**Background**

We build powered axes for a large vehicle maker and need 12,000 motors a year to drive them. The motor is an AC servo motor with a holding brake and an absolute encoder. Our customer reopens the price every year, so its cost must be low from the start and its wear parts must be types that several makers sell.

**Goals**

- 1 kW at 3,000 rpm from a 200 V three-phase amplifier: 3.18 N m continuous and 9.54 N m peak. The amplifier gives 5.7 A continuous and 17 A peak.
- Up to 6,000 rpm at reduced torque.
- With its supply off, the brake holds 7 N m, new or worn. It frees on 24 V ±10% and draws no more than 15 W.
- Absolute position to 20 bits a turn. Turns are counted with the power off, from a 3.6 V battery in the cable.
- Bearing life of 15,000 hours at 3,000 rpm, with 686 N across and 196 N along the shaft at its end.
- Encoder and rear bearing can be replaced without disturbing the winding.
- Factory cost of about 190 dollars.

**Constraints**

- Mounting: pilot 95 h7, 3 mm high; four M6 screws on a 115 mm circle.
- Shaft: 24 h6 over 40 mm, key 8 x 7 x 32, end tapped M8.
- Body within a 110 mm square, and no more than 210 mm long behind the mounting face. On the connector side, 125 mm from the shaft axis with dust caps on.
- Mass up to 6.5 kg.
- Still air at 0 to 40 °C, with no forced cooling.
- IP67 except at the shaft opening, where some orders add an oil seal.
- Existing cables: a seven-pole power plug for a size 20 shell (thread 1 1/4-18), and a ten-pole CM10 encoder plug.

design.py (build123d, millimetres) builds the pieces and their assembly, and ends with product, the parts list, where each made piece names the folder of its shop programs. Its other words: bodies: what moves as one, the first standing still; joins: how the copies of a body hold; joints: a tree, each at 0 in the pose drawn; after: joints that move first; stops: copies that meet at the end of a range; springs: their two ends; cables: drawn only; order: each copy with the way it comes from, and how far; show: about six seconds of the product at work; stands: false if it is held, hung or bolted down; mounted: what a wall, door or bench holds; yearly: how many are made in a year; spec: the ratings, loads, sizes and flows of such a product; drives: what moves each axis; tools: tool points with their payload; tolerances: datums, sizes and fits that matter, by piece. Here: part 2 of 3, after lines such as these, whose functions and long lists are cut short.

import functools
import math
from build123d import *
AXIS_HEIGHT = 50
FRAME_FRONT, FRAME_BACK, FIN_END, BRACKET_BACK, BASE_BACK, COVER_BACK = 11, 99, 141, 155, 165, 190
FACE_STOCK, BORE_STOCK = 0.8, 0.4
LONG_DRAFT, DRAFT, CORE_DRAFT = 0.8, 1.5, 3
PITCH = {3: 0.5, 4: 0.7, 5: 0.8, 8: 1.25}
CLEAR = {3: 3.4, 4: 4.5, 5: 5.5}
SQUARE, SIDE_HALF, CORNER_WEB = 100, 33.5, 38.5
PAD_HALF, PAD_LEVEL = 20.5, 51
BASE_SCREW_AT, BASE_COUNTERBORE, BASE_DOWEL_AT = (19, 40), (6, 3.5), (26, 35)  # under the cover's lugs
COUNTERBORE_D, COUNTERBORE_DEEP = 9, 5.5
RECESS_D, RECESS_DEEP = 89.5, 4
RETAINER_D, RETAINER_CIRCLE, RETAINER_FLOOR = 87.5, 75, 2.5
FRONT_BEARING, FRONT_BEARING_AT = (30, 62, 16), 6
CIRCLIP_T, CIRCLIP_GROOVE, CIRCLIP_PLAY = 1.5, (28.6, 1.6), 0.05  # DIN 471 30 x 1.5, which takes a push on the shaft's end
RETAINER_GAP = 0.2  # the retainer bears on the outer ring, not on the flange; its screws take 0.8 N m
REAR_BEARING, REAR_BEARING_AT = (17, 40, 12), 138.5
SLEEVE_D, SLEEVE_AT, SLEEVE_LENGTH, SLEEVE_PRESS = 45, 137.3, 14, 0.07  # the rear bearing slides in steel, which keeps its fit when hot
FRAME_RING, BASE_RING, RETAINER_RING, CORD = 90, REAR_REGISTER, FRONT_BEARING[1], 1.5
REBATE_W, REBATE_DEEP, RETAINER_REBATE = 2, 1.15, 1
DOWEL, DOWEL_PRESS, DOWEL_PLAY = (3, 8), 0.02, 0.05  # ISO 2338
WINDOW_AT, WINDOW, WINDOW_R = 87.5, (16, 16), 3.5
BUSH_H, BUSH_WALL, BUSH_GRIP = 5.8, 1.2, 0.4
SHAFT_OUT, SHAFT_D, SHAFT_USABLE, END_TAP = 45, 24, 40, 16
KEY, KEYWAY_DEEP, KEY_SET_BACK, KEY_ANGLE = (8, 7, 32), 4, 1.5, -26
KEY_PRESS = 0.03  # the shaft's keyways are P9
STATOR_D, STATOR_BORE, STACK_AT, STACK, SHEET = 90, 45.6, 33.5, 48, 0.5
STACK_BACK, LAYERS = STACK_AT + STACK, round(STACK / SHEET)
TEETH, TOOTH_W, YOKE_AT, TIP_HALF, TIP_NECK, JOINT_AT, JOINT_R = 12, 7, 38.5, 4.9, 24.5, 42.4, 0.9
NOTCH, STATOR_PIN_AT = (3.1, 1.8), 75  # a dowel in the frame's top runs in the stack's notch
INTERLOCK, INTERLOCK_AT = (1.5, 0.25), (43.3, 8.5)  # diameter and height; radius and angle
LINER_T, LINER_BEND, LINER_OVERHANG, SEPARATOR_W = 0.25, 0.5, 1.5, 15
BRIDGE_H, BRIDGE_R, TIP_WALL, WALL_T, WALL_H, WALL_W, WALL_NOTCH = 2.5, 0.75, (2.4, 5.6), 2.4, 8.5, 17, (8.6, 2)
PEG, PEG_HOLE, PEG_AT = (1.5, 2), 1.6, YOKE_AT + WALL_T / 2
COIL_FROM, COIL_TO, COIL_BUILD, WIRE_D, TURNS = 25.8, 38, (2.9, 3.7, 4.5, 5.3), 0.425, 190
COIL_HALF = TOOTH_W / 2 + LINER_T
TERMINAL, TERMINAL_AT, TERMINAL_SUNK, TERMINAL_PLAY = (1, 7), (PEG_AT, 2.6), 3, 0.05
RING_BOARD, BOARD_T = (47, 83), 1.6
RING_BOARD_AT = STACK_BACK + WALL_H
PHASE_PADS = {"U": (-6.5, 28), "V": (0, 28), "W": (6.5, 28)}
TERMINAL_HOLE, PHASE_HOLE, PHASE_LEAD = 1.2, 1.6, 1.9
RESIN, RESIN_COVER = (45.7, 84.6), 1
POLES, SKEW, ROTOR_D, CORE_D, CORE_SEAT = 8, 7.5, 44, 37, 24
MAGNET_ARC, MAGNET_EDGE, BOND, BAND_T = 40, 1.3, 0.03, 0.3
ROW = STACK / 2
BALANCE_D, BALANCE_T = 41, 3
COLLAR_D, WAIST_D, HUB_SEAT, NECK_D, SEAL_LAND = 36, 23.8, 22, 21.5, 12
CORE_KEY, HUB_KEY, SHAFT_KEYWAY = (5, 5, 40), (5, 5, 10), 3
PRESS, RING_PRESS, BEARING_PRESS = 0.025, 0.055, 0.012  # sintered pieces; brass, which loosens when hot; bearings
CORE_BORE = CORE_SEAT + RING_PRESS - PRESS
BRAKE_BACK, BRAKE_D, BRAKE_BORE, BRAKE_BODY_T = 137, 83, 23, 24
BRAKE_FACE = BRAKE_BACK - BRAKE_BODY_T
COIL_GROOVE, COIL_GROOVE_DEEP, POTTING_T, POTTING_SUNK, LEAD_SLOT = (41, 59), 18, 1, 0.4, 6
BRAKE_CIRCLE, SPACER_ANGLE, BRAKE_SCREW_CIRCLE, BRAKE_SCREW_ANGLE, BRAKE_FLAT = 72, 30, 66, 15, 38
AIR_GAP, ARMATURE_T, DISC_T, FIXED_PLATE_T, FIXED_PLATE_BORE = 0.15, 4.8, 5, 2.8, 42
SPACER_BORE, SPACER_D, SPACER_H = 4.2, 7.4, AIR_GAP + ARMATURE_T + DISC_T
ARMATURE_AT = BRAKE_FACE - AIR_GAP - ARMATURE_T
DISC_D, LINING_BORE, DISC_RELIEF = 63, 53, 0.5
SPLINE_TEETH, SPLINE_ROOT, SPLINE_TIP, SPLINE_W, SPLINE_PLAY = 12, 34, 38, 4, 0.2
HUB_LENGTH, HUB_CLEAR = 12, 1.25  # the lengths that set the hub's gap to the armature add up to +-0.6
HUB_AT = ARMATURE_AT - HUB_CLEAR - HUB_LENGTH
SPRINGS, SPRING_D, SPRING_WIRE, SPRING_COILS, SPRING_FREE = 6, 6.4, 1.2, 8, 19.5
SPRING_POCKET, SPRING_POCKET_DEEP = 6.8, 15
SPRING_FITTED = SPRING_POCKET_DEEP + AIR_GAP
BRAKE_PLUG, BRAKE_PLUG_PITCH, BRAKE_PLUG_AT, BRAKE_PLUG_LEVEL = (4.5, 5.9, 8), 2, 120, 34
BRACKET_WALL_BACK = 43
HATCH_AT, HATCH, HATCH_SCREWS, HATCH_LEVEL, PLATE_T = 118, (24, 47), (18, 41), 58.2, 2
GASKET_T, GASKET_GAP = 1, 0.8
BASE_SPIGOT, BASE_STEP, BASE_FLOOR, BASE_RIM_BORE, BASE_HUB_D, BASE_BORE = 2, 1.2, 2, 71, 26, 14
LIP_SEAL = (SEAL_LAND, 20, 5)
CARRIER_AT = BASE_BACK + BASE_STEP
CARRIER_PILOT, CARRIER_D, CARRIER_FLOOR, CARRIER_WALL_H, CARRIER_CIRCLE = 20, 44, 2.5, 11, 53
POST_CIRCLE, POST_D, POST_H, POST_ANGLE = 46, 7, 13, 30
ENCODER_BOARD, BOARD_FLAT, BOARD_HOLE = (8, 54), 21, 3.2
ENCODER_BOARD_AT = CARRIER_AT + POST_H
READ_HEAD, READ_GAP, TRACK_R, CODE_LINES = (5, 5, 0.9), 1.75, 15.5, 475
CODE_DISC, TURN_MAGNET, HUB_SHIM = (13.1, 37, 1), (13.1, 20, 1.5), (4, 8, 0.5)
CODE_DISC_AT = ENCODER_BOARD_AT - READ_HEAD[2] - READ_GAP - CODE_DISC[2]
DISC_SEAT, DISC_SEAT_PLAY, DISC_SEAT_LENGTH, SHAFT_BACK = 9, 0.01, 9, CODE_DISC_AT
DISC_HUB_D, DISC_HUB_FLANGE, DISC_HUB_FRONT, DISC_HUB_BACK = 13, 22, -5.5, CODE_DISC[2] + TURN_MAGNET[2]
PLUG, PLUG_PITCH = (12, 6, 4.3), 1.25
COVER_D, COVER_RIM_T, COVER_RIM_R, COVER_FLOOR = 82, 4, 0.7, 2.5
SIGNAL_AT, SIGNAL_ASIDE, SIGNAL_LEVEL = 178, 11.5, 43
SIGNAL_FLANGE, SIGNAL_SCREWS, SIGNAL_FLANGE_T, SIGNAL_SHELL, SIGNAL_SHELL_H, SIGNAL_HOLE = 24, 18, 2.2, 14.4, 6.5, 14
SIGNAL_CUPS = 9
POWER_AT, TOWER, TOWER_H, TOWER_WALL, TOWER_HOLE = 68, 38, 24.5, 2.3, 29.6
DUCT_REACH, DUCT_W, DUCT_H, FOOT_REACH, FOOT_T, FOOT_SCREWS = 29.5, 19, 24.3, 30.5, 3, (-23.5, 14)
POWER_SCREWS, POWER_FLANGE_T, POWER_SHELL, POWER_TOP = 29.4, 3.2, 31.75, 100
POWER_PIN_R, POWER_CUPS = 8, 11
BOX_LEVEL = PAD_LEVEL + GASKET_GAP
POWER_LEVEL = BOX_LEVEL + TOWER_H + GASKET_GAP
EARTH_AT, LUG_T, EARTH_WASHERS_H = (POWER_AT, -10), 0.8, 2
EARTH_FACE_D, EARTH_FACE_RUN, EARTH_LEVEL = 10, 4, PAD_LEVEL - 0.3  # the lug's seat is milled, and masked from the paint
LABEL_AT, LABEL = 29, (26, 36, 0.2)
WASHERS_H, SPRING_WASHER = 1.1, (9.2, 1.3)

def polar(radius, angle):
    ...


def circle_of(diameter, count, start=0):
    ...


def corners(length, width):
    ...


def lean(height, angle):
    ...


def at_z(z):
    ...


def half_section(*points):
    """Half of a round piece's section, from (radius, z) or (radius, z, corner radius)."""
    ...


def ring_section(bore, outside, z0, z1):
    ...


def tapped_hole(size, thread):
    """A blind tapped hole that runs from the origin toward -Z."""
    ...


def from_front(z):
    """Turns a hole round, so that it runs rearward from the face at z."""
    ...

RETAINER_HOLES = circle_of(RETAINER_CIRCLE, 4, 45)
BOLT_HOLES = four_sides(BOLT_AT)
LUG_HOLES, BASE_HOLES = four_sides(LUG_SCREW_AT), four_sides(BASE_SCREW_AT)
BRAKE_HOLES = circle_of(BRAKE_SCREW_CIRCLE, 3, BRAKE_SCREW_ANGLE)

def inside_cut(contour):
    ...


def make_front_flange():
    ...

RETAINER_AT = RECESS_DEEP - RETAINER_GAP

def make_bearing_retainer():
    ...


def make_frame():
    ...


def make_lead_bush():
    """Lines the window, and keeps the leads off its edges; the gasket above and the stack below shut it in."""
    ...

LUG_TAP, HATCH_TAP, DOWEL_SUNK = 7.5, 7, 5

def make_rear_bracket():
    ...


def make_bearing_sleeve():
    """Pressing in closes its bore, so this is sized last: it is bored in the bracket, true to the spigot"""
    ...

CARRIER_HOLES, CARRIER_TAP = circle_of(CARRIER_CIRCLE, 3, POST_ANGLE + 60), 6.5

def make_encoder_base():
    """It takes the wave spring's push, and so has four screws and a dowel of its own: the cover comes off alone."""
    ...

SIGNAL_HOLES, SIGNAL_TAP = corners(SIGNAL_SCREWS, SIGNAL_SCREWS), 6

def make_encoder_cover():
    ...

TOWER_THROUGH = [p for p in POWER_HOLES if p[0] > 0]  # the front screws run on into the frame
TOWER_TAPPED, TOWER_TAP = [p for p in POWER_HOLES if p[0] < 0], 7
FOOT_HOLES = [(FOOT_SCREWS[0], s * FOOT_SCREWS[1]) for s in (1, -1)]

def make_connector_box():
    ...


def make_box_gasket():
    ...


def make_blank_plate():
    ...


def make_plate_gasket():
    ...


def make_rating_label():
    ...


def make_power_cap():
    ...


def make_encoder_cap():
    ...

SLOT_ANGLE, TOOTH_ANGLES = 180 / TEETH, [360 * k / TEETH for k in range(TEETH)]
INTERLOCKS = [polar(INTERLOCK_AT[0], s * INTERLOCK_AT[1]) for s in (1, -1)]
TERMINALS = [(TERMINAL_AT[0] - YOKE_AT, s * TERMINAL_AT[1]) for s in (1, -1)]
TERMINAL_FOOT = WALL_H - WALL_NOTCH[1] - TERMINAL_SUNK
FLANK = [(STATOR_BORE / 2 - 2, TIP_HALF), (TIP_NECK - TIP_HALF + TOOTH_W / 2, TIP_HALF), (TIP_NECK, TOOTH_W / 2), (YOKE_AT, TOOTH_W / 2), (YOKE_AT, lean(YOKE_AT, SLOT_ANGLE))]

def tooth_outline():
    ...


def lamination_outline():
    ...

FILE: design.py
def make_lamination():
    """Two half-sheared studs lock each sheet into the next, so the die gives finished packs."""
    diameter, height = INTERLOCK
    with BuildPart() as lamination:
        extrude(lamination_outline(), SHEET)
        with Locations(*INTERLOCKS):
            Cylinder(diameter / 2, SHEET + height, align=(Align.CENTER, Align.CENTER, Align.MIN))
            Cylinder(diameter / 2, 2 * height, mode=Mode.SUBTRACT)
    return lamination.part


LINER_LENGTH, LINER_LEGS = STACK + 2 * LINER_OVERHANG, (YOKE_AT - TIP_NECK, FLANK[-1][1] - LINER_T - TOOTH_W / 2)
SEPARATOR_AT = YOKE_AT / math.cos(math.radians(SLOT_ANGLE)) - LINER_T / 2


def make_slot_liner():
    """Its heel lies in the slot's corner; it covers the tooth, and the yoke as far as the phase separator."""
    long, short = LINER_LEGS
    with BuildPart() as liner:
        with BuildSketch(at_z(-LINER_LENGTH / 2)) as section:
            Polygon((0, 0), (0, short), (-LINER_T, short), (-LINER_T, LINER_T), (-long, LINER_T), (-long, 0), align=None)
            fillet(section.vertices().sort_by_distance((-LINER_T, LINER_T, 0))[0], LINER_BEND - LINER_T)
            fillet(section.vertices().sort_by_distance((0, 0, 0))[0], LINER_BEND)
        extrude(amount=LINER_LENGTH)
    return liner.part


def separator_outline():
    with BuildSketch() as outline:
        Rectangle(SEPARATOR_W, STACK + 2 * WALL_H, align=(Align.MAX, Align.CENTER))
    return outline.sketch


def make_phase_separator():
    """It stands in the middle of a slot, between two phases, and reaches past their end windings."""
    with BuildPart() as separator:
        extrude(separator_outline(), LINER_T / 2, both=True)
    return separator.part


def make_tooth_insulator():
    """Z = 0 lies on the end of the stack, and X = 0 at the yoke. A peg places it, and the liners' ends flank it."""
    neck, (tip_t, tip_h) = COIL_FROM - YOKE_AT, TIP_WALL
    with BuildPart() as insulator:
        with BuildSketch(Plane.YZ.offset(neck - 0.5)) as bridge:
            Rectangle(TOOTH_W, BRIDGE_H, align=(Align.CENTER, Align.MIN))
            fillet(bridge.vertices().group_by(Axis.Y)[-1], BRIDGE_R)
        extrude(amount=1 - neck)
        with BuildSketch():
            with Locations((neck, 0)):
                Rectangle(tip_t, TOOTH_W, align=(Align.MAX, Align.CENTER))
        extrude(amount=tip_h, taper=1)
        with BuildSketch():
            Rectangle(WALL_T, WALL_W, align=(Align.MIN, Align.CENTER))
        extrude(amount=WALL_H, taper=1)
        with Locations((0, 0, WALL_H)):  # the wire's ends are wrapped round the terminals in this notch
            Box(3 * WALL_T, WALL_NOTCH[0], 2 * WALL_NOTCH[1], mode=Mode.SUBTRACT)
        with Locations(*[(x, y, TERMINAL_FOOT) for x, y in TERMINALS]):
            Cylinder((TERMINAL[0] + TERMINAL_PLAY) / 2, WALL_H, align=(Align.CENTER, Align.CENTER, Align.MIN), mode=Mode.SUBTRACT)
        with Locations((PEG_AT - YOKE_AT, 0)):
            Cone(PEG[0] / 2 - 0.1, PEG[0] / 2, PEG[1], align=(Align.CENTER, Align.CENTER, Align.MAX))
    return insulator.part


def make_terminal_pin():
    with BuildPart() as pin:
        Cylinder(TERMINAL[0] / 2, TERMINAL[1], align=(Align.CENTER, Align.CENTER, Align.MIN))
    return pin.part


def make_stator_coil():
    """Wound in four steps, which fill the wedge of the slot; X = 0 at the yoke."""
    step, length, corner = (COIL_TO - COIL_FROM) / len(COIL_BUILD), STACK + 2 * BRIDGE_H, BRIDGE_R + LINER_T
    with BuildPart() as coil:
        for k, build in enumerate(COIL_BUILD):
            with BuildSketch(Plane.YZ.offset(COIL_FROM - YOKE_AT + k * step)):
                RectangleRounded(2 * (COIL_HALF + build), length + 2 * build, corner + build)
                RectangleRounded(2 * COIL_HALF, length, corner, mode=Mode.SUBTRACT)
            extrude(amount=step)
        with BuildSketch(at_z(STACK / 2 + WALL_H - WALL_NOTCH[1] + 0.3)):  # start and finish
            with Locations(*TERMINALS):
                Rectangle(WALL_T, WIRE_D, align=(Align.MAX, Align.CENTER))
                Circle(TERMINAL[0] / 2 + WIRE_D)
                Circle(TERMINAL[0] / 2, mode=Mode.SUBTRACT)
        extrude(amount=WIRE_D)
    return coil.part


def coil_terminals(angle):
    """Where the pins of a coil's start and finish come through the ring board."""
    return [polar(math.hypot(*TERMINAL_AT), angle + s * math.degrees(math.atan2(TERMINAL_AT[1], TERMINAL_AT[0]))) for s in (1, -1)]


def make_ring_board():
    with BuildPart() as board:
        with BuildSketch():
            Circle(RING_BOARD[1] / 2)
            Circle(RING_BOARD[0] / 2, mode=Mode.SUBTRACT)
            for holes, size in (([p for a in TOOTH_ANGLES for p in coil_terminals(a)], TERMINAL_HOLE), (PHASE_PADS.values(), PHASE_HOLE)):
                with Locations(*holes):
                    Circle(size / 2, mode=Mode.SUBTRACT)
        extrude(amount=BOARD_T)
    return board.part


OVER = Rot(180, 0, 0)  # turned over, to face the shaft end
SIDES = (Location(), OVER)
IN_SLOT = Rot(0, 0, SLOT_ANGLE) * Pos(SEPARATOR_AT, 0) * Rot(90, 0, 0)


def make_stator_resin():
    """Cast under vacuum round a mandrel, it fills the slots, buries end windings and ring board, and makes one ring of the segments. Z = 0 is the stack's middle."""
    (bore, outside), board = RESIN, STACK / 2 + WALL_H
    liner, insulator, pin = make_slot_liner(), make_tooth_insulator(), make_terminal_pin()
    with BuildPart() as resin:
        revolve(half_section((bore / 2, -board), (outside / 2, -board, 1), (outside / 2, board + BOARD_T + RESIN_COVER, 1), (bore / 2, board + BOARD_T + RESIN_COVER)), Axis.Z)
        with BuildSketch():
            with PolarLocations(0, TEETH):
                add(tooth_outline())
        extrude(amount=STACK / 2, both=True, mode=Mode.SUBTRACT)
        with Locations((0, 0, board)):
            add(ring(*RING_BOARD, BOARD_T), mode=Mode.SUBTRACT)
            with Locations(*PHASE_PADS.values()):
                Cylinder(PHASE_LEAD / 2, WALL_H, align=(Align.CENTER, Align.CENTER, Align.MIN), mode=Mode.SUBTRACT)
        with PolarLocations(0, TEETH), Locations(IN_SLOT):
            add(make_phase_separator(), mode=Mode.SUBTRACT)
        for buried in (make_stator_coil(), *[side * Pos(0, TOOTH_W / 2) * liner for side in SIDES], *[side * Pos(0, 0, STACK / 2) * insulator for side in SIDES],
                       *[Pos(x, y, STACK / 2 + TERMINAL_FOOT) * pin for x, y in TERMINALS]):
            with PolarLocations(YOKE_AT, TEETH):
                add(buried, mode=Mode.SUBTRACT)
    return resin.part


# ---------------------------------------------------------------- rotor

JOURNAL_END, COLLAR_END, SEAT_END = FRONT_BEARING_AT + FRONT_BEARING[2], STACK_AT - BALANCE_T, STACK_BACK + BALANCE_T + 1
DISC_SEAT_AT, CIRCLIP_GROOVE_AT = SHAFT_BACK - DISC_SEAT_LENGTH, FRONT_BEARING_AT - CIRCLIP_T - CIRCLIP_PLAY
# The shaft's steps as (diameter, from depth, to depth); all behind the shoulder
SHAFT_STEPS = [(SHAFT_D, -SHAFT_OUT, SHAFT_USABLE - SHAFT_OUT), (FRONT_BEARING[0] + BEARING_PRESS, SHAFT_USABLE - SHAFT_OUT, JOURNAL_END),
               (COLLAR_D, JOURNAL_END, COLLAR_END), (CORE_SEAT + RING_PRESS, COLLAR_END, SEAT_END), (WAIST_D, SEAT_END, HUB_AT),
               (HUB_SEAT + PRESS, HUB_AT, HUB_AT + HUB_LENGTH + 1.5), (NECK_D, HUB_AT + HUB_LENGTH + 1.5, REAR_BEARING_AT),
               (REAR_BEARING[0] + BEARING_PRESS, REAR_BEARING_AT, REAR_BEARING_AT + REAR_BEARING[2] + 1), (SEAL_LAND, REAR_BEARING_AT + REAR_BEARING[2] + 1, DISC_SEAT_AT),
               (DISC_SEAT - DISC_SEAT_PLAY, DISC_SEAT_AT, SHAFT_BACK)]
CENTRE_MOUTHS = {8: 10, 3: 4.4}
KEYWAY_END = KEY[2] + KEY_SET_BACK - SHAFT_OUT
CORE_KEY_AT, HUB_KEY_AT, CENTRE_TAP = STACK_AT + ROW, HUB_AT + HUB_LENGTH / 2, 7


def shaft_contour():
    """(radius, depth) from the output end to the encoder's end; each step that a piece is pushed over has a lead-in."""
    points, sizes = [], [0, *[s[0] for s in SHAFT_STEPS], 0]
    for k, (d, z0, z1) in enumerate(SHAFT_STEPS):
        for z, other, way in ((z0, sizes[k], 1), (z1, sizes[k + 2], -1)):
            lead = min(0.8 if k < 2 else 0.5, (d - other) / 2)
            corner = [(d / 2 - lead, z), (d / 2, z + way * lead)][::way] if d > other else [(d / 2, z)]
            points += [p for p in corner if not points or math.dist(p, points[-1]) > 1e-6]
    return points


def keyway_plane(diameter, deep, depth):
    """The floor of a keyway, which faces +X; its x runs rearward."""
    return Plane((diameter / 2 - deep, 0, depth), x_dir=(0, 0, 1), z_dir=(1, 0, 0))


def make_shaft():
    with BuildPart() as shaft:
        revolve(half_section((0, -SHAFT_OUT), *shaft_contour(), (0, SHAFT_BACK)), Axis.Z)
        revolve(ring_section(CIRCLIP_GROOVE[0], COLLAR_D, CIRCLIP_GROOVE_AT, CIRCLIP_GROOVE_AT + CIRCLIP_GROOVE[1]), Axis.Z, mode=Mode.SUBTRACT)
        with BuildSketch(keyway_plane(SHAFT_D, KEYWAY_DEEP, KEYWAY_END - KEY[2] / 2 - 5)):
            SlotCenterToCenter(KEY[2] + 10, KEY[0] - KEY_PRESS)
        extrude(amount=KEY[1], mode=Mode.SUBTRACT)
        for seat, (width, height, length), depth in ((CORE_SEAT, CORE_KEY, CORE_KEY_AT), (HUB_SEAT, HUB_KEY, HUB_KEY_AT)):
            with BuildSketch(keyway_plane(seat, SHAFT_KEYWAY, depth)):
                SlotOverall(length, width - KEY_PRESS)
            extrude(amount=height, mode=Mode.SUBTRACT)
        with Locations(from_front(-SHAFT_OUT)):
            add(tapped_hole(8, END_TAP), mode=Mode.SUBTRACT)
        with Locations((0, 0, SHAFT_BACK)):
            add(tapped_hole(3, CENTRE_TAP), mode=Mode.SUBTRACT)
        for end, way, mouth in ((-SHAFT_OUT, 1, CENTRE_MOUTHS[8]), (SHAFT_BACK, -1, CENTRE_MOUTHS[3])):  # centres of 60 degrees, DIN 332
            revolve(half_section((0, end), (mouth / 2, end), (0, end + way * lean(mouth / 2, 60))), Axis.Z, mode=Mode.SUBTRACT)
    return shaft.part


def keyed_bore(diameter, key, stock=0.0):
    """A bore with a keyway toward +X, to the depth of ISO 773 for that key."""
    reach = diameter / 2 + key[1] - SHAFT_KEYWAY + 0.3
    with BuildSketch() as bore:
        Circle(diameter / 2 - stock)
        with Locations((reach / 2, 0)):
            RectangleRounded(reach, key[0] + 0.03, 0.25)
    return bore.sketch


def core_outline():
    """Low ribs part the magnets. They stand half the skew off the keyway, so a core that is turned over gives the second row."""
    with BuildSketch() as outline:
        Circle(CORE_D / 2)
        with PolarLocations(CORE_D / 2, POLES, SKEW / 2 + 180 / POLES):
            Rectangle(1.6, 1.5)
    return outline.sketch


def make_rotor_core():
    with BuildPart() as core:
        extrude(core_outline(), ROW)
        extrude(keyed_bore(CORE_BORE, CORE_KEY), ROW, mode=Mode.SUBTRACT)
    return core.part


def magnet_outline(grown=0.0):
    inner, half = CORE_D / 2 + BOND, MAGNET_ARC / 2
    edge = inner + MAGNET_EDGE + grown
    with BuildSketch() as outline:
        with BuildLine():
            ThreePointArc(polar(inner, -half), (inner, 0), polar(inner, half))
            Line(polar(inner, half), polar(edge, half))
            ThreePointArc(polar(edge, half), (ROTOR_D / 2 + grown, 0), polar(edge, -half))
            Line(polar(edge, -half), polar(inner, -half))
        make_face()
    return outline.sketch


def make_rotor_magnet():
    with BuildPart() as magnet:
        extrude(magnet_outline(), ROW, dir=(0, 0, 1))
    return magnet.part


def ring(bore, outside, length):
    with BuildPart() as part:
        revolve(ring_section(bore, outside, 0, length), Axis.Z)
    return part.part


def make_magnet_band():
    return ring(ROTOR_D, ROTOR_D + 2 * BAND_T, STACK)


def make_balance_ring():
    return ring(CORE_SEAT, BALANCE_D, BALANCE_T)


def parallel_key(width, height, length, round_ends):
    """It lies on z = 0, along X."""
    with BuildPart() as key:
        with BuildSketch():
            if round_ends:
                SlotOverall(length, width)
            else:
                Rectangle(length, width)
        extrude(amount=height)
        chamfer(key.edges().group_by(Axis.Z)[-1] + key.edges().group_by(Axis.Z)[0], 0.25)
    return key.part


def make_output_key():
    return parallel_key(*KEY, False)


def make_core_key():
    return parallel_key(*CORE_KEY, True)


def make_hub_key():
    return parallel_key(*HUB_KEY, True)


# ---------------------------------------------------------------- brake

SPRING_HOLES, SPACER_HOLES = circle_of(BRAKE_CIRCLE, SPRINGS), circle_of(BRAKE_CIRCLE, 3, SPACER_ANGLE)


def coil_groove_outline():
    with BuildSketch() as groove:
        Circle(COIL_GROOVE[1] / 2)
        with Locations((0, BRAKE_D / 2 - 4)):
            Rectangle(LEAD_SLOT, 20)
        Circle(COIL_GROOVE[0] / 2, mode=Mode.SUBTRACT)
    return groove.sketch


def magnet_body_blank(stock):
    """The body as it is sintered, with that stock on both faces."""
    with BuildPart() as body:
        revolve(ring_section(BRAKE_BORE, BRAKE_D, -stock, BRAKE_BODY_T + stock), Axis.Z)
        extrude(coil_groove_outline(), COIL_GROOVE_DEEP, both=True, mode=Mode.SUBTRACT)
    return body.part


def make_brake_magnet_body():
    with BuildPart() as body:
        add(magnet_body_blank(0))
        with Locations(*SPRING_HOLES):
            Cylinder(SPRING_POCKET / 2, 2 * SPRING_POCKET_DEEP, mode=Mode.SUBTRACT)
        with Locations(*SPACER_HOLES, *BRAKE_HOLES):
            Cylinder(2, 3 * BRAKE_BODY_T, mode=Mode.SUBTRACT)
    return body.part


def make_brake_coil():
    """1,316 turns of 0.29 wire, 54 ohms, wrapped in tape."""
    with BuildPart() as coil:
        revolve(ring_section(COIL_GROOVE[0] + 0.2, COIL_GROOVE[1] - 0.2, 0, COIL_GROOVE_DEEP - POTTING_T - POTTING_SUNK), Axis.Z)
        fillet(coil.edges().filter_by(GeomType.CIRCLE), 0.8)
    return coil.part


def make_brake_potting():
    return ring(*COIL_GROOVE, POTTING_T)


def make_brake_plug():
    """Harwin Datamate L-Tek, two ways, latched, for 125 C: header and plug. It is bonded into the lead slot, under the blank plate."""
    with BuildPart() as plug:
        Box(*BRAKE_PLUG, align=(Align.CENTER, Align.CENTER, Align.MIN))
        with Locations((BRAKE_PLUG[0] / 2, 0, 2)):  # the slot that keys it
            Box(1, 1.2, 4, align=(Align.CENTER, Align.CENTER, Align.MIN), mode=Mode.SUBTRACT)
    return plug.part


def make_brake_spring():
    return ring(SPRING_D - 2 * SPRING_WIRE, SPRING_D, SPRING_FITTED)


def flatted_outline():
    """The leads pass over the flat that lies on top."""
    with BuildSketch() as outline:
        Circle(BRAKE_D / 2)
        with PolarLocations(BRAKE_FLAT + 5, 3, SPACER_ANGLE + 60):
            Rectangle(10, BRAKE_D, mode=Mode.SUBTRACT)
    return outline.sketch


def armature_outline():
    with BuildSketch() as outline:
        add(flatted_outline())
        with PolarLocations(BRAKE_CIRCLE / 2 + 5, 3, SPACER_ANGLE):
            SlotCenterToCenter(10, SPACER_D + 0.2, mode=Mode.SUBTRACT)
        fillet([v for v in outline.vertices() if any(math.dist((v.X, v.Y), p) < SPACER_D for p in circle_of(BRAKE_D + 4, 3, SPACER_ANGLE))], 1.5)
        Circle(BRAKE_BORE / 2 + 0.5, mode=Mode.SUBTRACT)
    return outline.sketch


def make_brake_armature():
    with BuildPart() as armature:
        extrude(armature_outline(), ARMATURE_T)
    return armature.part


def fixed_plate_outline():
    with BuildSketch() as outline:
        add(flatted_outline())
        Circle(FIXED_PLATE_BORE / 2, mode=Mode.SUBTRACT)
        with Locations(*SPACER_HOLES):
            Circle(CLEAR[4] / 2, mode=Mode.SUBTRACT)
    return outline.sketch


def make_brake_plate():
    with BuildPart() as plate:
        extrude(fixed_plate_outline(), FIXED_PLATE_T)
    return plate.part


def make_brake_spacer():
    return ring(SPACER_BORE, SPACER_D, SPACER_H)


def spline_outline(play=0.0):
    with BuildSketch() as outline:
        with PolarLocations(SPLINE_TIP / 2 - 2, SPLINE_TEETH):
            RectangleRounded(4 + 2 * play, SPLINE_W + 2 * play, 0.8 + play)
        Circle(SPLINE_ROOT / 2 + play)
    return outline.sketch


def hub_blank(stock):
    """The hub as it is sintered, with that stock in its bore; the teeth have a lead-in for the disc."""
    with BuildPart() as hub:
        extrude(spline_outline(), HUB_LENGTH)
        tip, land = SPLINE_TIP / 2, HUB_LENGTH - 0.6
        revolve(half_section((tip - 1.2, HUB_LENGTH), (tip - 0.3, land), (tip + 1, land), (tip + 1, HUB_LENGTH)), Axis.Z, mode=Mode.SUBTRACT)
        extrude(keyed_bore(HUB_SEAT, HUB_KEY, stock), HUB_LENGTH, mode=Mode.SUBTRACT)
    return hub.part


def make_brake_hub():
    return hub_blank(0)


def disc_blank(stock):
    """The friction disc as it is pressed, with that stock on both linings."""
    rim, lining, middle = DISC_D / 2, LINING_BORE / 2, DISC_T / 2
    front = [(rim, middle), (rim - 0.1, -stock), (lining, -stock), (lining - 0.5, DISC_RELIEF), (0, DISC_RELIEF)]
    with BuildPart() as disc:
        revolve(half_section(*front, *[(r, DISC_T - z) for r, z in front[:0:-1]]), Axis.Z)
        extrude(spline_outline(SPLINE_PLAY), DISC_T, mode=Mode.SUBTRACT)
    return disc.part


def make_friction_disc():
    return disc_blank(0)


# ---------------------------------------------------------------- encoder

POSTS, POST_TAP = circle_of(POST_CIRCLE, 3, POST_ANGLE), 7.5


@functools.cache
def carrier_casting():
    with BuildPart() as casting:
        with BuildSketch(at_z(-FACE_STOCK)):
            Circle(CARRIER_D / 2)
        extrude(amount=CARRIER_WALL_H + FACE_STOCK, taper=DRAFT)
        with BuildSketch(at_z(-FACE_STOCK)):
            with PolarLocations(CARRIER_CIRCLE / 2 - 3, 3, POST_ANGLE + 60):
                SlotCenterToCenter(6, 8)
        extrude(amount=CARRIER_FLOOR + FACE_STOCK, taper=DRAFT)
        wall = CARRIER_D / 2 - 2.6
        revolve(half_section((0, -1), (CARRIER_PILOT / 2 - BORE_STOCK - 0.2, -1), (CARRIER_PILOT / 2 - BORE_STOCK, CARRIER_FLOOR), (wall - 0.2, CARRIER_FLOOR, 1),
                             (wall + 0.2, CARRIER_WALL_H), (0, CARRIER_WALL_H)), Axis.Z, mode=Mode.SUBTRACT)
        with BuildSketch(at_z(-FACE_STOCK)):
            with Locations(*POSTS):
                Circle(POST_D / 2 + 0.2)
        extrude(amount=POST_H + FACE_STOCK + BORE_STOCK, taper=DRAFT)
    return casting.part


CARRIER_BORE = [(CARRIER_PILOT / 2 + 1.3, -1), (CARRIER_PILOT / 2, 0.3), (CARRIER_PILOT / 2, CARRIER_FLOOR + 1)]


def make_encoder_carrier():
    with BuildPart() as carrier:
        add(carrier_casting())
        split(bisect_by=Plane.XY, keep=Keep.TOP)
        split(bisect_by=at_z(POST_H), keep=Keep.BOTTOM)
        revolve(inside_cut(CARRIER_BORE), Axis.Z, mode=Mode.SUBTRACT)
        with Locations(*CARRIER_HOLES):
            Cylinder(CLEAR[3] / 2, 8, mode=Mode.SUBTRACT)
        with Locations(*[(x, y, POST_H) for x, y in POSTS]):
            add(tapped_hole(3, POST_TAP), mode=Mode.SUBTRACT)
    return carrier.part


DISC_HUB_FLOOR = SHAFT_BACK + HUB_SHIM[2] - CODE_DISC_AT
DISC_HUB_OUTSIDE = [(DISC_HUB_D / 2 - 0.3, DISC_HUB_BACK), (DISC_HUB_D / 2, DISC_HUB_BACK - 0.3), (DISC_HUB_D / 2, 0), (DISC_HUB_FLANGE / 2, 0),
                    (DISC_HUB_FLANGE / 2, -1.5), (DISC_HUB_D / 2, -1.5), (DISC_HUB_D / 2, DISC_HUB_FRONT + 0.3), (DISC_HUB_D / 2 - 0.3, DISC_HUB_FRONT)]
DISC_HUB_BORE = [(DISC_SEAT / 2 + 0.3, DISC_HUB_FRONT), (DISC_SEAT / 2, DISC_HUB_FRONT + 0.3), (DISC_SEAT / 2, DISC_HUB_FLOOR),
                 (CLEAR[3] / 2, DISC_HUB_FLOOR), (CLEAR[3] / 2, DISC_HUB_BACK)]


def make_disc_hub():
    """It slides on the shaft, and the centre screw draws its floor on to the shim; it comes off by hand."""
    with BuildPart() as hub:
        revolve(half_section(*DISC_HUB_OUTSIDE, *DISC_HUB_BORE), Axis.Z)
    return hub.part


def make_hub_shim():
    return ring(*HUB_SHIM)


def make_code_disc():
    """The play in its bore lets the tracks be centred to 0.005 under a microscope before the glue is cured; the read head calibrates out the run-out that is left."""
    return ring(*CODE_DISC)


def make_turn_magnet():
    return ring(*TURN_MAGNET)


def make_read_head():
    """A lamp and differential photodiode arrays on one chip, which holds the lamp's light steady; it hangs from z = 0."""
    with BuildPart() as head:
        Box(*READ_HEAD, align=(Align.CENTER, Align.CENTER, Align.MAX))
    return head.part


def make_encoder_board():
    with BuildPart() as board:
        with BuildSketch():
            Circle(ENCODER_BOARD[1] / 2)
            with Locations((0, BOARD_FLAT + 10)):
                Rectangle(SQUARE, 20, mode=Mode.SUBTRACT)
            for holes, size in (([(0, 0)], ENCODER_BOARD[0]), (POSTS, BOARD_HOLE)):
                with Locations(*holes):
                    Circle(size / 2, mode=Mode.SUBTRACT)
        extrude(amount=BOARD_T)
    return board.part


def make_encoder_plug():
    """JST GH, seven ways, side entry: socket and plug, with the latch that keys them."""
    with BuildPart() as plug:
        Box(*PLUG, align=(Align.CENTER, Align.MAX, Align.MIN))
        with Locations((0, 0, PLUG[2])):
            Box(4, 4, 0.8, align=(Align.CENTER, Align.MAX, Align.MIN))
    return plug.part

# ---------------------------------------------------------------- bought parts

def bearing_ring(size, outer):
    """The inner ring with its raceway, or the outer one with its shields and the room that the balls run in."""
    bore, outside, width = size
    pitch, ball, wall = (bore + outside) / 4, 0.145 * (outside - bore), 0.155 * (outside - bore)
    land, race = bore / 2 + wall, outside / 2 - wall
    with BuildPart() as part:
        if outer:
            revolve(half_section((land + 0.1, 0.3), (race, 0.3), (race, 0), (outside / 2, 0, 0.6), (outside / 2, width, 0.6), (race, width), (race, width - 0.3),
                                 (land + 0.1, width - 0.3), (land + 0.1, width - 0.9), (race, width - 0.9), (race, 0.9), (land + 0.1, 0.9)), Axis.Z)
            with Locations((0, 0, width / 2)):
                Torus(pitch, ball)
        else:
            revolve(half_section((bore / 2, 0, 0.6), (land, 0), (land, width), (bore / 2, width, 0.6)), Axis.Z)
            with Locations((0, 0, width / 2)):
                Torus(pitch, ball + 0.02, mode=Mode.SUBTRACT)
    return part.part


def make_front_bearing_inner():
    return bearing_ring(FRONT_BEARING, False)


def make_front_bearing_outer():
    return bearing_ring(FRONT_BEARING, True)


def make_rear_bearing_inner():
    return bearing_ring(REAR_BEARING, False)


def make_rear_bearing_outer():
    return bearing_ring(REAR_BEARING, True)


def make_circlip():
    groove = CIRCLIP_GROOVE[0] / 2
    with BuildPart() as clip:
        with BuildSketch():
            with Locations((-0.7, 0)):
                Circle(groove + 2.8)
            with Locations((groove + 1.6, 0)):
                RectangleRounded(6, 10.5, 1.5)
                Rectangle(8, 2, mode=Mode.SUBTRACT)
            with Locations((groove + 2.2, 0)), GridLocations(0, 6.2, 1, 2):
                Circle(1, mode=Mode.SUBTRACT)
            Circle(groove, mode=Mode.SUBTRACT)
        extrude(amount=CIRCLIP_T)
    return clip.part


def make_dowel():
    with BuildPart() as dowel:
        Cylinder(DOWEL[0] / 2, DOWEL[1], align=(Align.CENTER, Align.CENTER, Align.MIN))
        chamfer(dowel.edges().filter_by(GeomType.CIRCLE), 0.3)
    return dowel.part


WAVE_SPRING_AT = REAR_BEARING_AT + REAR_BEARING[2]
WAVE_SPRING_ROOM = BRACKET_BACK - BASE_SPIGOT - WAVE_SPRING_AT


def make_wave_spring():  # drawn 0.1 into the faces that it presses
    strip, wave = 0.4, 18
    crest = (WAVE_SPRING_ROOM + 0.2 - strip) / 2
    middle = [(k * wave / 8, WAVE_SPRING_ROOM / 2 + crest * math.cos(k * math.pi / 4)) for k in range(-10, 11)]
    with BuildPart() as spring:
        with BuildSketch(Plane.XZ):
            with BuildLine():
                below, above = (Spline(*[(x, z + s * strip / 2) for x, z in middle]) for s in (-1, 1))
                Line(below @ 0, above @ 0)
                Line(below @ 1, above @ 1)
            make_face()
        extrude(amount=REAR_BEARING[1], both=True)
        revolve(ring_section(33.5, REAR_BEARING[1] - 0.6, -1, 4), Axis.Z, mode=Mode.INTERSECT)
    return spring.part


def make_lip_seal():
    shaft, outside, width = LIP_SEAL
    with BuildPart() as seal:
        revolve(half_section((outside / 2 + 0.05, 0), (outside / 2 + 0.05, width), (shaft / 2 + 1, width), (shaft / 2 - 0.1, 1.5), (shaft / 2 + 0.5, 0.8),
                             (shaft / 2 + 1.8, width - 1.2), (outside / 2 - 1.2, width - 1.2), (outside / 2 - 1.2, 0)), Axis.Z)
    return seal.part


def o_ring(bore):
    with BuildPart() as part:
        Torus((bore + CORD) / 2, CORD / 2)
    return part.part


def make_frame_o_ring():
    return o_ring(FRAME_RING)


def make_base_o_ring():
    return o_ring(BASE_RING)


def make_retainer_o_ring():
    return o_ring(RETAINER_RING)


# Insert 20-15, clockwise from the key: A, B, C the phases, D earth, which is bonded to the shell, E and F the brake; G in the middle is spare
POWER_PINS = {**{pin: polar(POWER_PIN_R, 60 - 60 * k) for k, pin in enumerate("ABCDEF")}, "G": (0, 0)}
SIGNAL_PINS = [(x * 2.6, y * 2.6) for x, count in ((-1, 3), (0, 4), (1, 3)) for y in (k - (count - 1) / 2 for k in range(count))]


def receptacle(flange, screws, flange_t, shell, height, body, cups, pins, pin_d):
    """A flanged receptacle with its key, pins and solder cups; z = 0 is the flange's underside. Under the cap."""
    with BuildPart() as part:
        with BuildSketch():
            RectangleRounded(flange, flange, (flange - screws) / 2 - 0.3)
            with Locations(*corners(screws, screws)):
                Circle(1.6, mode=Mode.SUBTRACT)
        extrude(amount=flange_t)
        revolve(half_section((0, -0.6 * cups), (body / 2, -0.6 * cups), (body / 2, 1), (shell / 2, 1), (shell / 2, height - 0.6), (shell / 2 - 0.6, height),
                             (shell / 2 - 1.7, height), (shell / 2 - 1.7, flange_t + 1), (0, flange_t + 1)), Axis.Z)
        with Locations((0, shell / 2 - 2, flange_t)):
            Box(1.6, 1.4, height - flange_t - 1, align=(Align.CENTER, Align.CENTER, Align.MIN))
        with BuildSketch(at_z(-cups)):
            with Locations(*pins):
                Circle(pin_d / 2)
        extrude(amount=cups + height - 3)
    return part.part


def make_power_receptacle():
    return receptacle(TOWER, POWER_SCREWS, POWER_FLANGE_T, POWER_SHELL, POWER_TOP - POWER_LEVEL, TOWER_HOLE - 1, POWER_CUPS, POWER_PINS.values(), 2.4)


def make_encoder_receptacle():
    return receptacle(SIGNAL_FLANGE, SIGNAL_SCREWS, SIGNAL_FLANGE_T, SIGNAL_SHELL, SIGNAL_FLANGE_T + SIGNAL_SHELL_H, SIGNAL_HOLE - 1, SIGNAL_CUPS, SIGNAL_PINS, 1)


def flange_gasket(size, screws, hole):
    with BuildPart() as gasket:
        with BuildSketch():
            RectangleRounded(size, size, 1.5)
            Circle(hole / 2, mode=Mode.SUBTRACT)
            with Locations(*corners(screws, screws)):
                Circle(1.6, mode=Mode.SUBTRACT)
        extrude(amount=GASKET_T)
    return gasket.part


def make_power_gasket():
    return flange_gasket(TOWER + 0.8, POWER_SCREWS, TOWER_HOLE)


def make_encoder_gasket():
    return flange_gasket(SIGNAL_FLANGE, SIGNAL_SCREWS, SIGNAL_HOLE)


def make_earth_lug():
    with BuildPart() as lug:
        with BuildSketch():
            Circle(4)
            with Locations((0, -4)):
                Rectangle(3.4, 8)
            Circle(2.15, mode=Mode.SUBTRACT)
        extrude(amount=LUG_T)
        with Locations((0, -6.5, 1.7)):
            Cylinder(1.7, 4, rotation=(90, 0, 0))
    return lug.part


def cap_screw(size, length):
    """ISO 4762."""
    head, socket = {3: (5.5, 2.5), 4: (7, 3), 5: (8.5, 4)}[size]
    tip = 0.12 * size
    with BuildPart() as screw:
        revolve(half_section((0, -length), (size / 2 - tip, -length), (size / 2, tip - length), (size / 2, 0), (head / 2, 0),
                             (head / 2, 0.9 * size), (head / 2 - 0.08 * size, size), (0, size)), Axis.Z)
        with BuildSketch(at_z(size)):
            RegularPolygon(socket / 2, 6, major_radius=False)
        extrude(amount=-0.55 * size, mode=Mode.SUBTRACT)
    return screw.part


def pan_screw(size, length, washers=0.0):
    """ISO 7045; with washers it is a sems screw, whose flat and spring washers are captive."""
    head, height = {3: (5.6, 2.4), 4: (8, 3.1)}[size]
    tip, top = 0.12 * size, washers + height
    under = [(1.1 * size, 0), (1.1 * size, 0.5), (0.87 * size, 0.5), (0.87 * size, washers)] if washers else []
    with BuildPart() as screw:
        revolve(half_section((0, washers - length), (size / 2 - tip, washers - length), (size / 2, washers + tip - length), (size / 2, 0), *under,
                             (head / 2, washers), (head / 2, top, 0.55 * height), (0, top)), Axis.Z)
        with BuildSketch(Plane((0, 0, top), z_dir=(0, 0, -1))):
            Rectangle(size, 0.27 * size)
            Rectangle(0.27 * size, size)
        extrude(amount=0.55 * height, taper=8, mode=Mode.SUBTRACT)
    return screw.part


def make_flange_screw():
    return cap_screw(5, 16)


def make_main_bolt():
    """A sems bolt, on its captive spring washer."""
    with BuildPart() as bolt:
        with Locations((0, 0, SPRING_WASHER[1])):
            add(cap_screw(5, 55))
        revolve(ring_section(4, SPRING_WASHER[0], 0, SPRING_WASHER[1]), Axis.Z)
    return bolt.part


def make_retainer_screw():
    return cap_screw(4, 10)


def make_brake_screw():
    return cap_screw(4, 12)


def make_brake_plate_screw():
    return cap_screw(4, 20)


def make_centre_screw():
    return cap_screw(3, 8)


def make_base_screw():
    return cap_screw(3, 12)


def make_cover_screw():
    return cap_screw(3, 20)


def make_earth_screw():
    return pan_screw(4, 8, EARTH_WASHERS_H)


def make_small_screw():
    return pan_screw(3, 8)


def make_top_screw():
    return pan_screw(3, 10, WASHERS_H)


def make_tower_screw():
    return pan_screw(3, 35, WASHERS_H)


# ---------------------------------------------------------------- assembly

def on_axis(depth, turn=0, at=(0, 0)):
    """Places a piece whose Z runs rearward."""
    return Location(Plane((-depth, 0, AXIS_HEIGHT), x_dir=(0, -1, 0), z_dir=(-1, 0, 0))) * Rot(0, 0, turn) * Pos(*at)


def on_rotor(depth, turn=0):
    return on_axis(depth, KEY_ANGLE + turn)


def on_top(depth, level, at=(0, 0), aside=0):
    """Places a piece whose Z is up."""
    return Location((at[0] - depth, at[1] + aside, AXIS_HEIGHT + level))


def on_tooth(depth, angle):
    return on_axis(depth, angle, (YOKE_AT, 0))


SQUEEZE = (GASKET_T - GASKET_GAP) / 2
RING_SUNK = REBATE_DEEP / 2
FIXED_PLATE_AT = BRAKE_FACE - SPACER_H - FIXED_PLATE_T
SIGNAL_SEAT = SIGNAL_LEVEL + GASKET_GAP
PLATE_LEVEL = HATCH_LEVEL + GASKET_GAP

if __name__ == "__main__":
    lamination, liner, insulator, coil, terminal = make_lamination(), make_slot_liner(), make_tooth_insulator(), make_stator_coil(), make_terminal_pin()
    separator = make_phase_separator()
    core, magnet, balance_ring, dowel, base_screw = make_rotor_core(), make_rotor_magnet(), make_balance_ring(), make_dowel(), make_base_screw()
    spring, spacer, frame_ring, base_ring = make_brake_spring(), make_brake_spacer(), make_frame_o_ring(), make_base_o_ring()
    flange_screw, main_bolt, retainer_screw, brake_screw = make_flange_screw(), make_main_bolt(), make_retainer_screw(), make_brake_screw()
    plate_screw, cover_screw, small_screw, top_screw, tower_screw = make_brake_plate_screw(), make_cover_screw(), make_small_screw(), make_top_screw(), make_tower_screw()
    assembly = Compound(children=[
        on_axis(FRAME_FRONT) * make_frame(),  # Frame-1
        on_axis(0) * make_front_flange(),  # Front flange-1
        on_axis(RETAINER_AT) * make_bearing_retainer(),  # Bearing retainer-1
        on_axis(FRAME_BACK) * make_rear_bracket(),  # Rear bracket-1
        on_axis(BRACKET_BACK) * make_encoder_base(),  # Encoder base-1
        on_axis(BASE_BACK) * make_encoder_cover(),  # Encoder cover-1
        *[on_axis(depth) * frame_ring for depth in (FRAME_FRONT + RING_SUNK, FRAME_BACK - RING_SUNK)],  # Frame O-ring
        *[on_axis(depth) * base_ring for depth in (BRACKET_BACK - RING_SUNK, BASE_BACK - RING_SUNK)],  # Base O-ring
        on_axis(RECESS_DEEP + (RETAINER_REBATE - RETAINER_GAP) / 2) * make_retainer_o_ring(),  # Retainer O-ring-1
        on_axis(SLEEVE_AT) * make_bearing_sleeve(),  # Bearing sleeve-1
        on_top(STATOR_PIN_AT, STATOR_D / 2 - NOTCH[1] + 0.3) * dowel,  # Dowel-1
        on_axis(BRACKET_BACK + DOWEL[1] - DOWEL_SUNK, at=BASE_DOWEL_AT) * OVER * dowel,  # Dowel-2
        *[on_axis(BASE_BACK - BASE_COUNTERBORE[1], at=p) * base_screw for p in BASE_HOLES],  # Base screw, thread lock
        *[on_axis(COUNTERBORE_DEEP, at=p) * OVER * flange_screw for p in BOLT_HOLES],  # Flange screw, thread lock
        *[on_axis(FIN_END, at=p) * main_bolt for p in BOLT_HOLES],  # Main bolt
        *[on_axis(RETAINER_AT - RETAINER_FLOOR, at=p) * OVER * retainer_screw for p in RETAINER_HOLES],  # Retainer screw, thread lock
        *[on_axis(BASE_BACK + COVER_RIM_T, at=p) * cover_screw for p in LUG_HOLES],  # Cover screw

        *[on_axis(STACK_AT + k * SHEET, a) * lamination for a in TOOTH_ANGLES for k in range(LAYERS)],  # Stator lamination
        *[on_tooth(STACK_AT + ROW, a) * side * Pos(0, TOOTH_W / 2) * liner for a in TOOTH_ANGLES for side in SIDES],  # Slot liner
        *[on_tooth(depth, a) * side * insulator for a in TOOTH_ANGLES for depth, side in ((STACK_AT, OVER), (STACK_BACK, Location()))],  # Tooth insulator
        *[on_tooth(STACK_AT + ROW, a) * coil for a in TOOTH_ANGLES],  # Stator coil
        *[on_tooth(STACK_BACK + TERMINAL_FOOT, a) * Pos(*p) * terminal for a in TOOTH_ANGLES for p in TERMINALS],  # Terminal pin
        *[on_axis(STACK_AT + ROW, a) * IN_SLOT * separator for a in TOOTH_ANGLES],  # Phase separator
        on_axis(RING_BOARD_AT) * make_ring_board(),  # Ring board-1
        on_axis(STACK_AT + ROW) * make_stator_resin(),  # Stator resin-1

        on_rotor(0) * make_shaft(),  # Shaft-1
        on_rotor(0) * keyway_plane(SHAFT_D, KEYWAY_DEEP, KEYWAY_END - KEY[2] / 2).location * make_output_key(),  # Output key-1
        on_rotor(0) * keyway_plane(CORE_SEAT, SHAFT_KEYWAY, CORE_KEY_AT).location * make_core_key(),  # Core key-1
        on_rotor(0) * keyway_plane(HUB_SEAT, SHAFT_KEYWAY, HUB_KEY_AT).location * make_hub_key(),  # Hub key-1
        *[place * core for place in (on_rotor(STACK_AT), on_rotor(STACK_BACK) * OVER)],  # Rotor core
        *[on_rotor(STACK_AT + row * ROW, (0.5 - row) * SKEW + 360 * k / POLES) * magnet for row in (0, 1) for k in range(POLES)],  # Rotor magnet
        on_rotor(STACK_AT) * make_magnet_band(),  # Magnet band-1
        *[on_rotor(depth) * balance_ring for depth in (COLLAR_END, STACK_BACK)],  # Balance ring
        on_rotor(FRONT_BEARING_AT) * make_front_bearing_inner(),  # Front bearing inner ring-1
        on_axis(FRONT_BEARING_AT) * make_front_bearing_outer(),  # Front bearing outer ring-1
        on_rotor(FRONT_BEARING_AT - CIRCLIP_T) * make_circlip(),  # Circlip-1
        on_rotor(REAR_BEARING_AT) * make_rear_bearing_inner(),  # Rear bearing inner ring-1
        on_axis(REAR_BEARING_AT) * make_rear_bearing_outer(),  # Rear bearing outer ring-1
        on_axis(WAVE_SPRING_AT) * make_wave_spring(),  # Wave spring-1
        on_axis(BRACKET_BACK - BASE_SPIGOT + 0.5) * make_lip_seal(),  # Lip seal-1

        on_axis(BRAKE_FACE) * make_brake_magnet_body(),  # Brake magnet body-1
        on_axis(BRAKE_FACE + POTTING_SUNK + POTTING_T) * make_brake_coil(),  # Brake coil-1
        on_axis(BRAKE_FACE + POTTING_SUNK) * make_brake_potting(),  # Brake potting-1
        on_top(BRAKE_PLUG_AT, BRAKE_PLUG_LEVEL) * make_brake_plug(),  # Brake plug-1
        *[on_axis(BRAKE_FACE - AIR_GAP, at=p) * spring for p in SPRING_HOLES],  # Brake spring
        on_axis(ARMATURE_AT) * make_brake_armature(),  # Brake armature-1
        on_rotor(ARMATURE_AT - DISC_T) * make_friction_disc(),  # Friction disc-1
        on_axis(FIXED_PLATE_AT) * make_brake_plate(),  # Brake plate-1
        *[on_axis(BRAKE_FACE - SPACER_H, at=p) * spacer for p in SPACER_HOLES],  # Brake spacer
        *[on_axis(FIXED_PLATE_AT, at=p) * OVER * plate_screw for p in SPACER_HOLES],  # Brake plate screw, thread lock
        *[on_axis(FRAME_BACK + BRACKET_WALL_BACK, at=p) * brake_screw for p in BRAKE_HOLES],  # Brake screw, thread lock
        on_rotor(HUB_AT) * make_brake_hub(),  # Brake hub-1

        on_axis(CARRIER_AT) * make_encoder_carrier(),  # Encoder carrier-1
        *[on_axis(CARRIER_AT + CARRIER_FLOOR, at=p) * small_screw for p in CARRIER_HOLES],  # Carrier screw, thread lock
        on_rotor(SHAFT_BACK) * make_hub_shim(),  # Hub shim-1
        on_rotor(CODE_DISC_AT) * make_disc_hub(),  # Disc hub-1
        on_rotor(CODE_DISC_AT) * make_code_disc(),  # Encoder code disc-1
        on_rotor(CODE_DISC_AT + CODE_DISC[2]) * make_turn_magnet(),  # Turn-count magnet-1
        on_rotor(CODE_DISC_AT + DISC_HUB_BACK) * make_centre_screw(),  # Centre screw, thread lock-1
        on_axis(ENCODER_BOARD_AT) * make_encoder_board(),  # Encoder board-1
        on_axis(ENCODER_BOARD_AT, at=(-TRACK_R, 0)) * make_read_head(),  # Encoder read head-1
        on_axis(ENCODER_BOARD_AT + BOARD_T, at=(0, BOARD_FLAT)) * make_encoder_plug(),  # Encoder plug-1
        *[on_axis(ENCODER_BOARD_AT + BOARD_T, at=p) * small_screw for p in POSTS],  # Board screw, thread lock

        on_top(SIGNAL_AT, SIGNAL_LEVEL - SQUEEZE, aside=SIGNAL_ASIDE) * make_encoder_gasket(),  # Encoder gasket-1
        on_top(SIGNAL_AT, SIGNAL_SEAT, aside=SIGNAL_ASIDE) * make_encoder_receptacle(),  # Encoder receptacle-1
        *[on_top(SIGNAL_AT, SIGNAL_SEAT + SIGNAL_FLANGE_T, p, SIGNAL_ASIDE) * small_screw for p in SIGNAL_HOLES],  # Receptacle screw, thread lock
        on_top(SIGNAL_AT, SIGNAL_SEAT + SIGNAL_FLANGE_T, aside=SIGNAL_ASIDE) * make_encoder_cap(),  # Encoder cap-1
        on_top(HATCH_AT, HATCH_LEVEL - SQUEEZE) * make_plate_gasket(),  # Plate gasket-1
        on_top(HATCH_AT, PLATE_LEVEL) * make_blank_plate(),  # Blank plate-1
        *[on_top(HATCH_AT, PLATE_LEVEL + PLATE_T, p) * top_screw for p in corners(*HATCH_SCREWS)],  # Top screw
        on_top(WINDOW_AT, PAD_LEVEL - SQUEEZE - BUSH_H / 2) * make_lead_bush(),  # Lead bush-1
        on_top(POWER_AT, PAD_LEVEL - SQUEEZE) * make_box_gasket(),  # Box gasket-1
        on_top(POWER_AT, BOX_LEVEL) * make_connector_box(),  # Connector box-1
        *[on_top(POWER_AT, BOX_LEVEL + FOOT_T, p) * small_screw for p in FOOT_HOLES],  # Foot screw, thread lock
        on_top(EARTH_AT[0], EARTH_LEVEL, aside=EARTH_AT[1]) * Rot(0, 0, 90) * make_earth_lug(),  # Earth lug-1
        on_top(EARTH_AT[0], EARTH_LEVEL + LUG_T, aside=EARTH_AT[1]) * make_earth_screw(),  # Earth screw-1
        on_top(POWER_AT, BOX_LEVEL + TOWER_H - SQUEEZE) * make_power_gasket(),  # Power gasket-1
        on_top(POWER_AT, POWER_LEVEL) * make_power_receptacle(),  # Power receptacle-1
        *[on_top(POWER_AT, POWER_LEVEL + POWER_FLANGE_T, p) * top_screw for p in TOWER_TAPPED],  # Top screw
        *[on_top(POWER_AT, POWER_LEVEL + POWER_FLANGE_T, p) * tower_screw for p in TOWER_THROUGH],  # Tower screw
        on_top(POWER_AT, POWER_LEVEL + POWER_FLANGE_T) * make_power_cap(),  # Power cap-1
        on_top(LABEL_AT, PAD_LEVEL) * make_rating_label(),  # Rating label-1
    ])


def copies(name, count, first=1):
    return [f"{name}-{k}" for k in range(first, first + count)]


def point(depth, aside=0, level=0):
    return [-depth, aside, AXIS_HEIGHT + level]


def lead(d, colour, *stops):
    """A wire through stops of (depth, aside, level, heading), the heading as (rearward, aside, up)."""
    return {"d": d, "finish": f"{colour} plastic", "through": [["stator", point(*s[:3]), [-s[3][0], s[3][1], s[3][2]]] for s in stops]}


FORE, AFT, UP, DOWN = (-1, 0, 0), (1, 0, 0), (0, 0, 1), (0, 0, -1)
POWER_CUP_LEVEL, SIGNAL_CUP_LEVEL = POWER_LEVEL - POWER_CUPS, SIGNAL_SEAT - SIGNAL_CUPS


def power_cup(pin):
    return POWER_AT - POWER_PINS[pin][0], POWER_PINS[pin][1], POWER_CUP_LEVEL, UP


RISER_AT = WINDOW_AT + 5.7


def phase_lead(phase, colour, pin):
    """From the ring board through the window; a bight in duct and tower lets the receptacle lift 40 mm and tip over to be soldered."""
    (x, level), cup = PHASE_PADS[phase], power_cup(pin)
    start, lane = RING_BOARD_AT + BOARD_T, -0.33 * x
    return lead(PHASE_LEAD, colour, (start, -x, level, AFT), (start + 6.2, -0.85 * x, level + 6.2, (0, 0.03 * x, 1)), (RISER_AT, lane, 46.5, UP), (RISER_AT, lane, 64.5, UP),
                (RISER_AT - 6, lane, 70.5, FORE), (RISER_AT - 12, lane, 64.5, DOWN), (RISER_AT - 12, lane, 59, DOWN), (RISER_AT - 18, lane, 53, FORE),
                (cup[0] + 7, lane, 53, FORE), (cup[0] + 0.3, (lane + 3 * cup[1]) / 4, 60.5, (-0.15, 0.05 * cup[1], 1)), cup)


def earth_lead():
    """Soldered to its cup on the bench. It goes once round the tower, and has the most slack, so it is the last to go taut."""
    depth, aside = EARTH_AT
    return lead(PHASE_LEAD, "green", (depth - 8.5, aside, EARTH_LEVEL + 1.7, FORE), (54.5, -4.5, 56, (0, 1, 0.1)), (54.5, 4, 56, (0, 1, 0)), (61, 11.5, 56, (1, 0.3, 0)),
                (70, 13, 56.5, AFT), (77.5, 5.5, 57, (0, -1, 0)), (76, -1.5, 57.5, (-0.4, -0.9, 0.1)), power_cup("D"))


def brake_leads(side, pin):
    """From the coil to its plug; then a loop of slack under the blank plate, forward over the brake's flats, and up the duct beside the phase leads."""
    way, lane, top, cup = side * BRAKE_PLUG_PITCH / 2, side * 5.4, BRAKE_PLUG_LEVEL + BRAKE_PLUG[2], power_cup(pin)
    return [lead(0.6, "blue", (BRAKE_PLUG_AT, way, COIL_GROOVE[1] / 2 - 0.1, UP), (BRAKE_PLUG_AT, way, BRAKE_PLUG_LEVEL, UP)),
            lead(1.3, "blue", (BRAKE_PLUG_AT, way, top, UP), (BRAKE_PLUG_AT + 1, side * 3, 51, UP), (116.2, side * 4.5, 55.8, FORE), (111.5, lane, 51, DOWN), (111.5, lane, 44.8, DOWN),
                 (107, lane, 40.3, FORE), (98, lane, 40.3, FORE), (RISER_AT, lane, 45, UP), (RISER_AT, lane, 67, UP), (RISER_AT - 4.3, lane, 71.3, FORE),
                 (RISER_AT - 8.6, lane, 67, DOWN), (RISER_AT - 8.6, lane, 65, DOWN), (cup[0] + 3.5, lane, 60.8, (-1, (cup[1] - lane) / 7, 0)), cup)]


def signal_lead(way, colour, pin):
    """From the plug round the board's rim and back, so the cover comes off far enough to unplug it."""
    (x, y), plug_at, r = SIGNAL_PINS[pin - 1], ENCODER_BOARD_AT + BOARD_T + 2, 31 + 0.85 * (way - 3)

    def on_rim(depth, angle, sense):
        aside, level = polar(r, angle)
        return depth, aside, level, (0, *polar(sense, angle + 90)) if sense else FORE

    return lead(0.8, colour, (plug_at, (way - 3) * PLUG_PITCH, BOARD_FLAT, UP), on_rim(plug_at, 118, 1), on_rim(plug_at, 140, 1), on_rim(plug_at - 4.8, 149, 0),
                on_rim(plug_at - 9.6, 140, -1), on_rim(plug_at - 9.6, 120, -1), (SIGNAL_AT - x - y / 2, SIGNAL_ASIDE + y - 5, 30 + y / 5, (0, 1, 0)),
                (SIGNAL_AT - x, SIGNAL_ASIDE + y, SIGNAL_CUP_LEVEL, UP))


def put(names, way=None, travel=30, **more):
    step = {"put": [names] if isinstance(names, str) else names, **more}
    return {**step, "from": way, "travel": travel} if way else step


FRONT, REAR, ABOVE = [1, 0, 0], [-1, 0, 0], [0, 0, 1]
KEY_SIDE = [0, -math.cos(math.radians(KEY_ANGLE)), math.sin(math.radians(KEY_ANGLE))]


def outward(angle):
    x, y = polar(1, angle)
    return [0, -x, y]


def stack(tooth):
    return copies("Stator lamination", LAYERS, tooth * LAYERS + 1)


def pair(name, tooth):
    return copies(name, 2, 2 * tooth + 1)


def segment_steps(tooth):
    """The die stacks the sheets as it blanks them."""
    liners, insulators = pair("Slot liner", tooth), pair("Tooth insulator", tooth)
    return [put(stack(tooth)[0]), *[put(name, REAR, 3) for name in stack(tooth)[1:]],
            put(liners[0], outward(TOOTH_ANGLES[tooth] + 90), 10), put(liners[1], outward(TOOTH_ANGLES[tooth] - 90), 10),
            put(insulators[0], FRONT, 10), put(insulators[1], REAR, 10), put(pair("Terminal pin", tooth), REAR, 10), put(f"Stator coil-{tooth + 1}", in_place="wound")]


def segment_joins(tooth):
    """The sheets are interlocked and bonded by their varnish, and the resin bonds all that it buries."""
    sheets, coil, insulators, pins = stack(tooth), f"Stator coil-{tooth + 1}", pair("Tooth insulator", tooth), pair("Terminal pin", tooth)
    return [*[[a, b, "glue"] for a, b in zip(sheets, sheets[1:])], [sheets[0], "Frame-1", "glue"],
            *[[name, "Stator resin-1", "glue"] for name in (sheets[0], sheets[-1], coil, *insulators, *pair("Slot liner", tooth), f"Phase separator-{tooth + 1}")],
            *[[pin, other, how] for pin in pins for other, how in ((insulators[1], "glue"), (coil, "solder"), ("Ring board-1", "solder"))]]


def made(name, material, finish, **more):
    return {name: {"folder": name.lower().replace(" ", "_"), "material": material, "finish": finish, **more}}


def bought(name, what, finish, material=None, grams=None, **more):
    return {name: {"bought": what, "finish": finish, **({"material": material, "grams": grams} if material else {}), **more}}


def sems(name, length, grams, size=3, washers=WASHERS_H, kind="flat and spring"):
    return bought(name, f"pan head sems screw M{size}x{length} with captive {kind} washers", "zinc steel", "steel", grams,
                  threads=[{"male": True, "d": size, "pitch": PITCH[size], "from": [0, 0, 0], "to": [0, 0, washers - length]}])
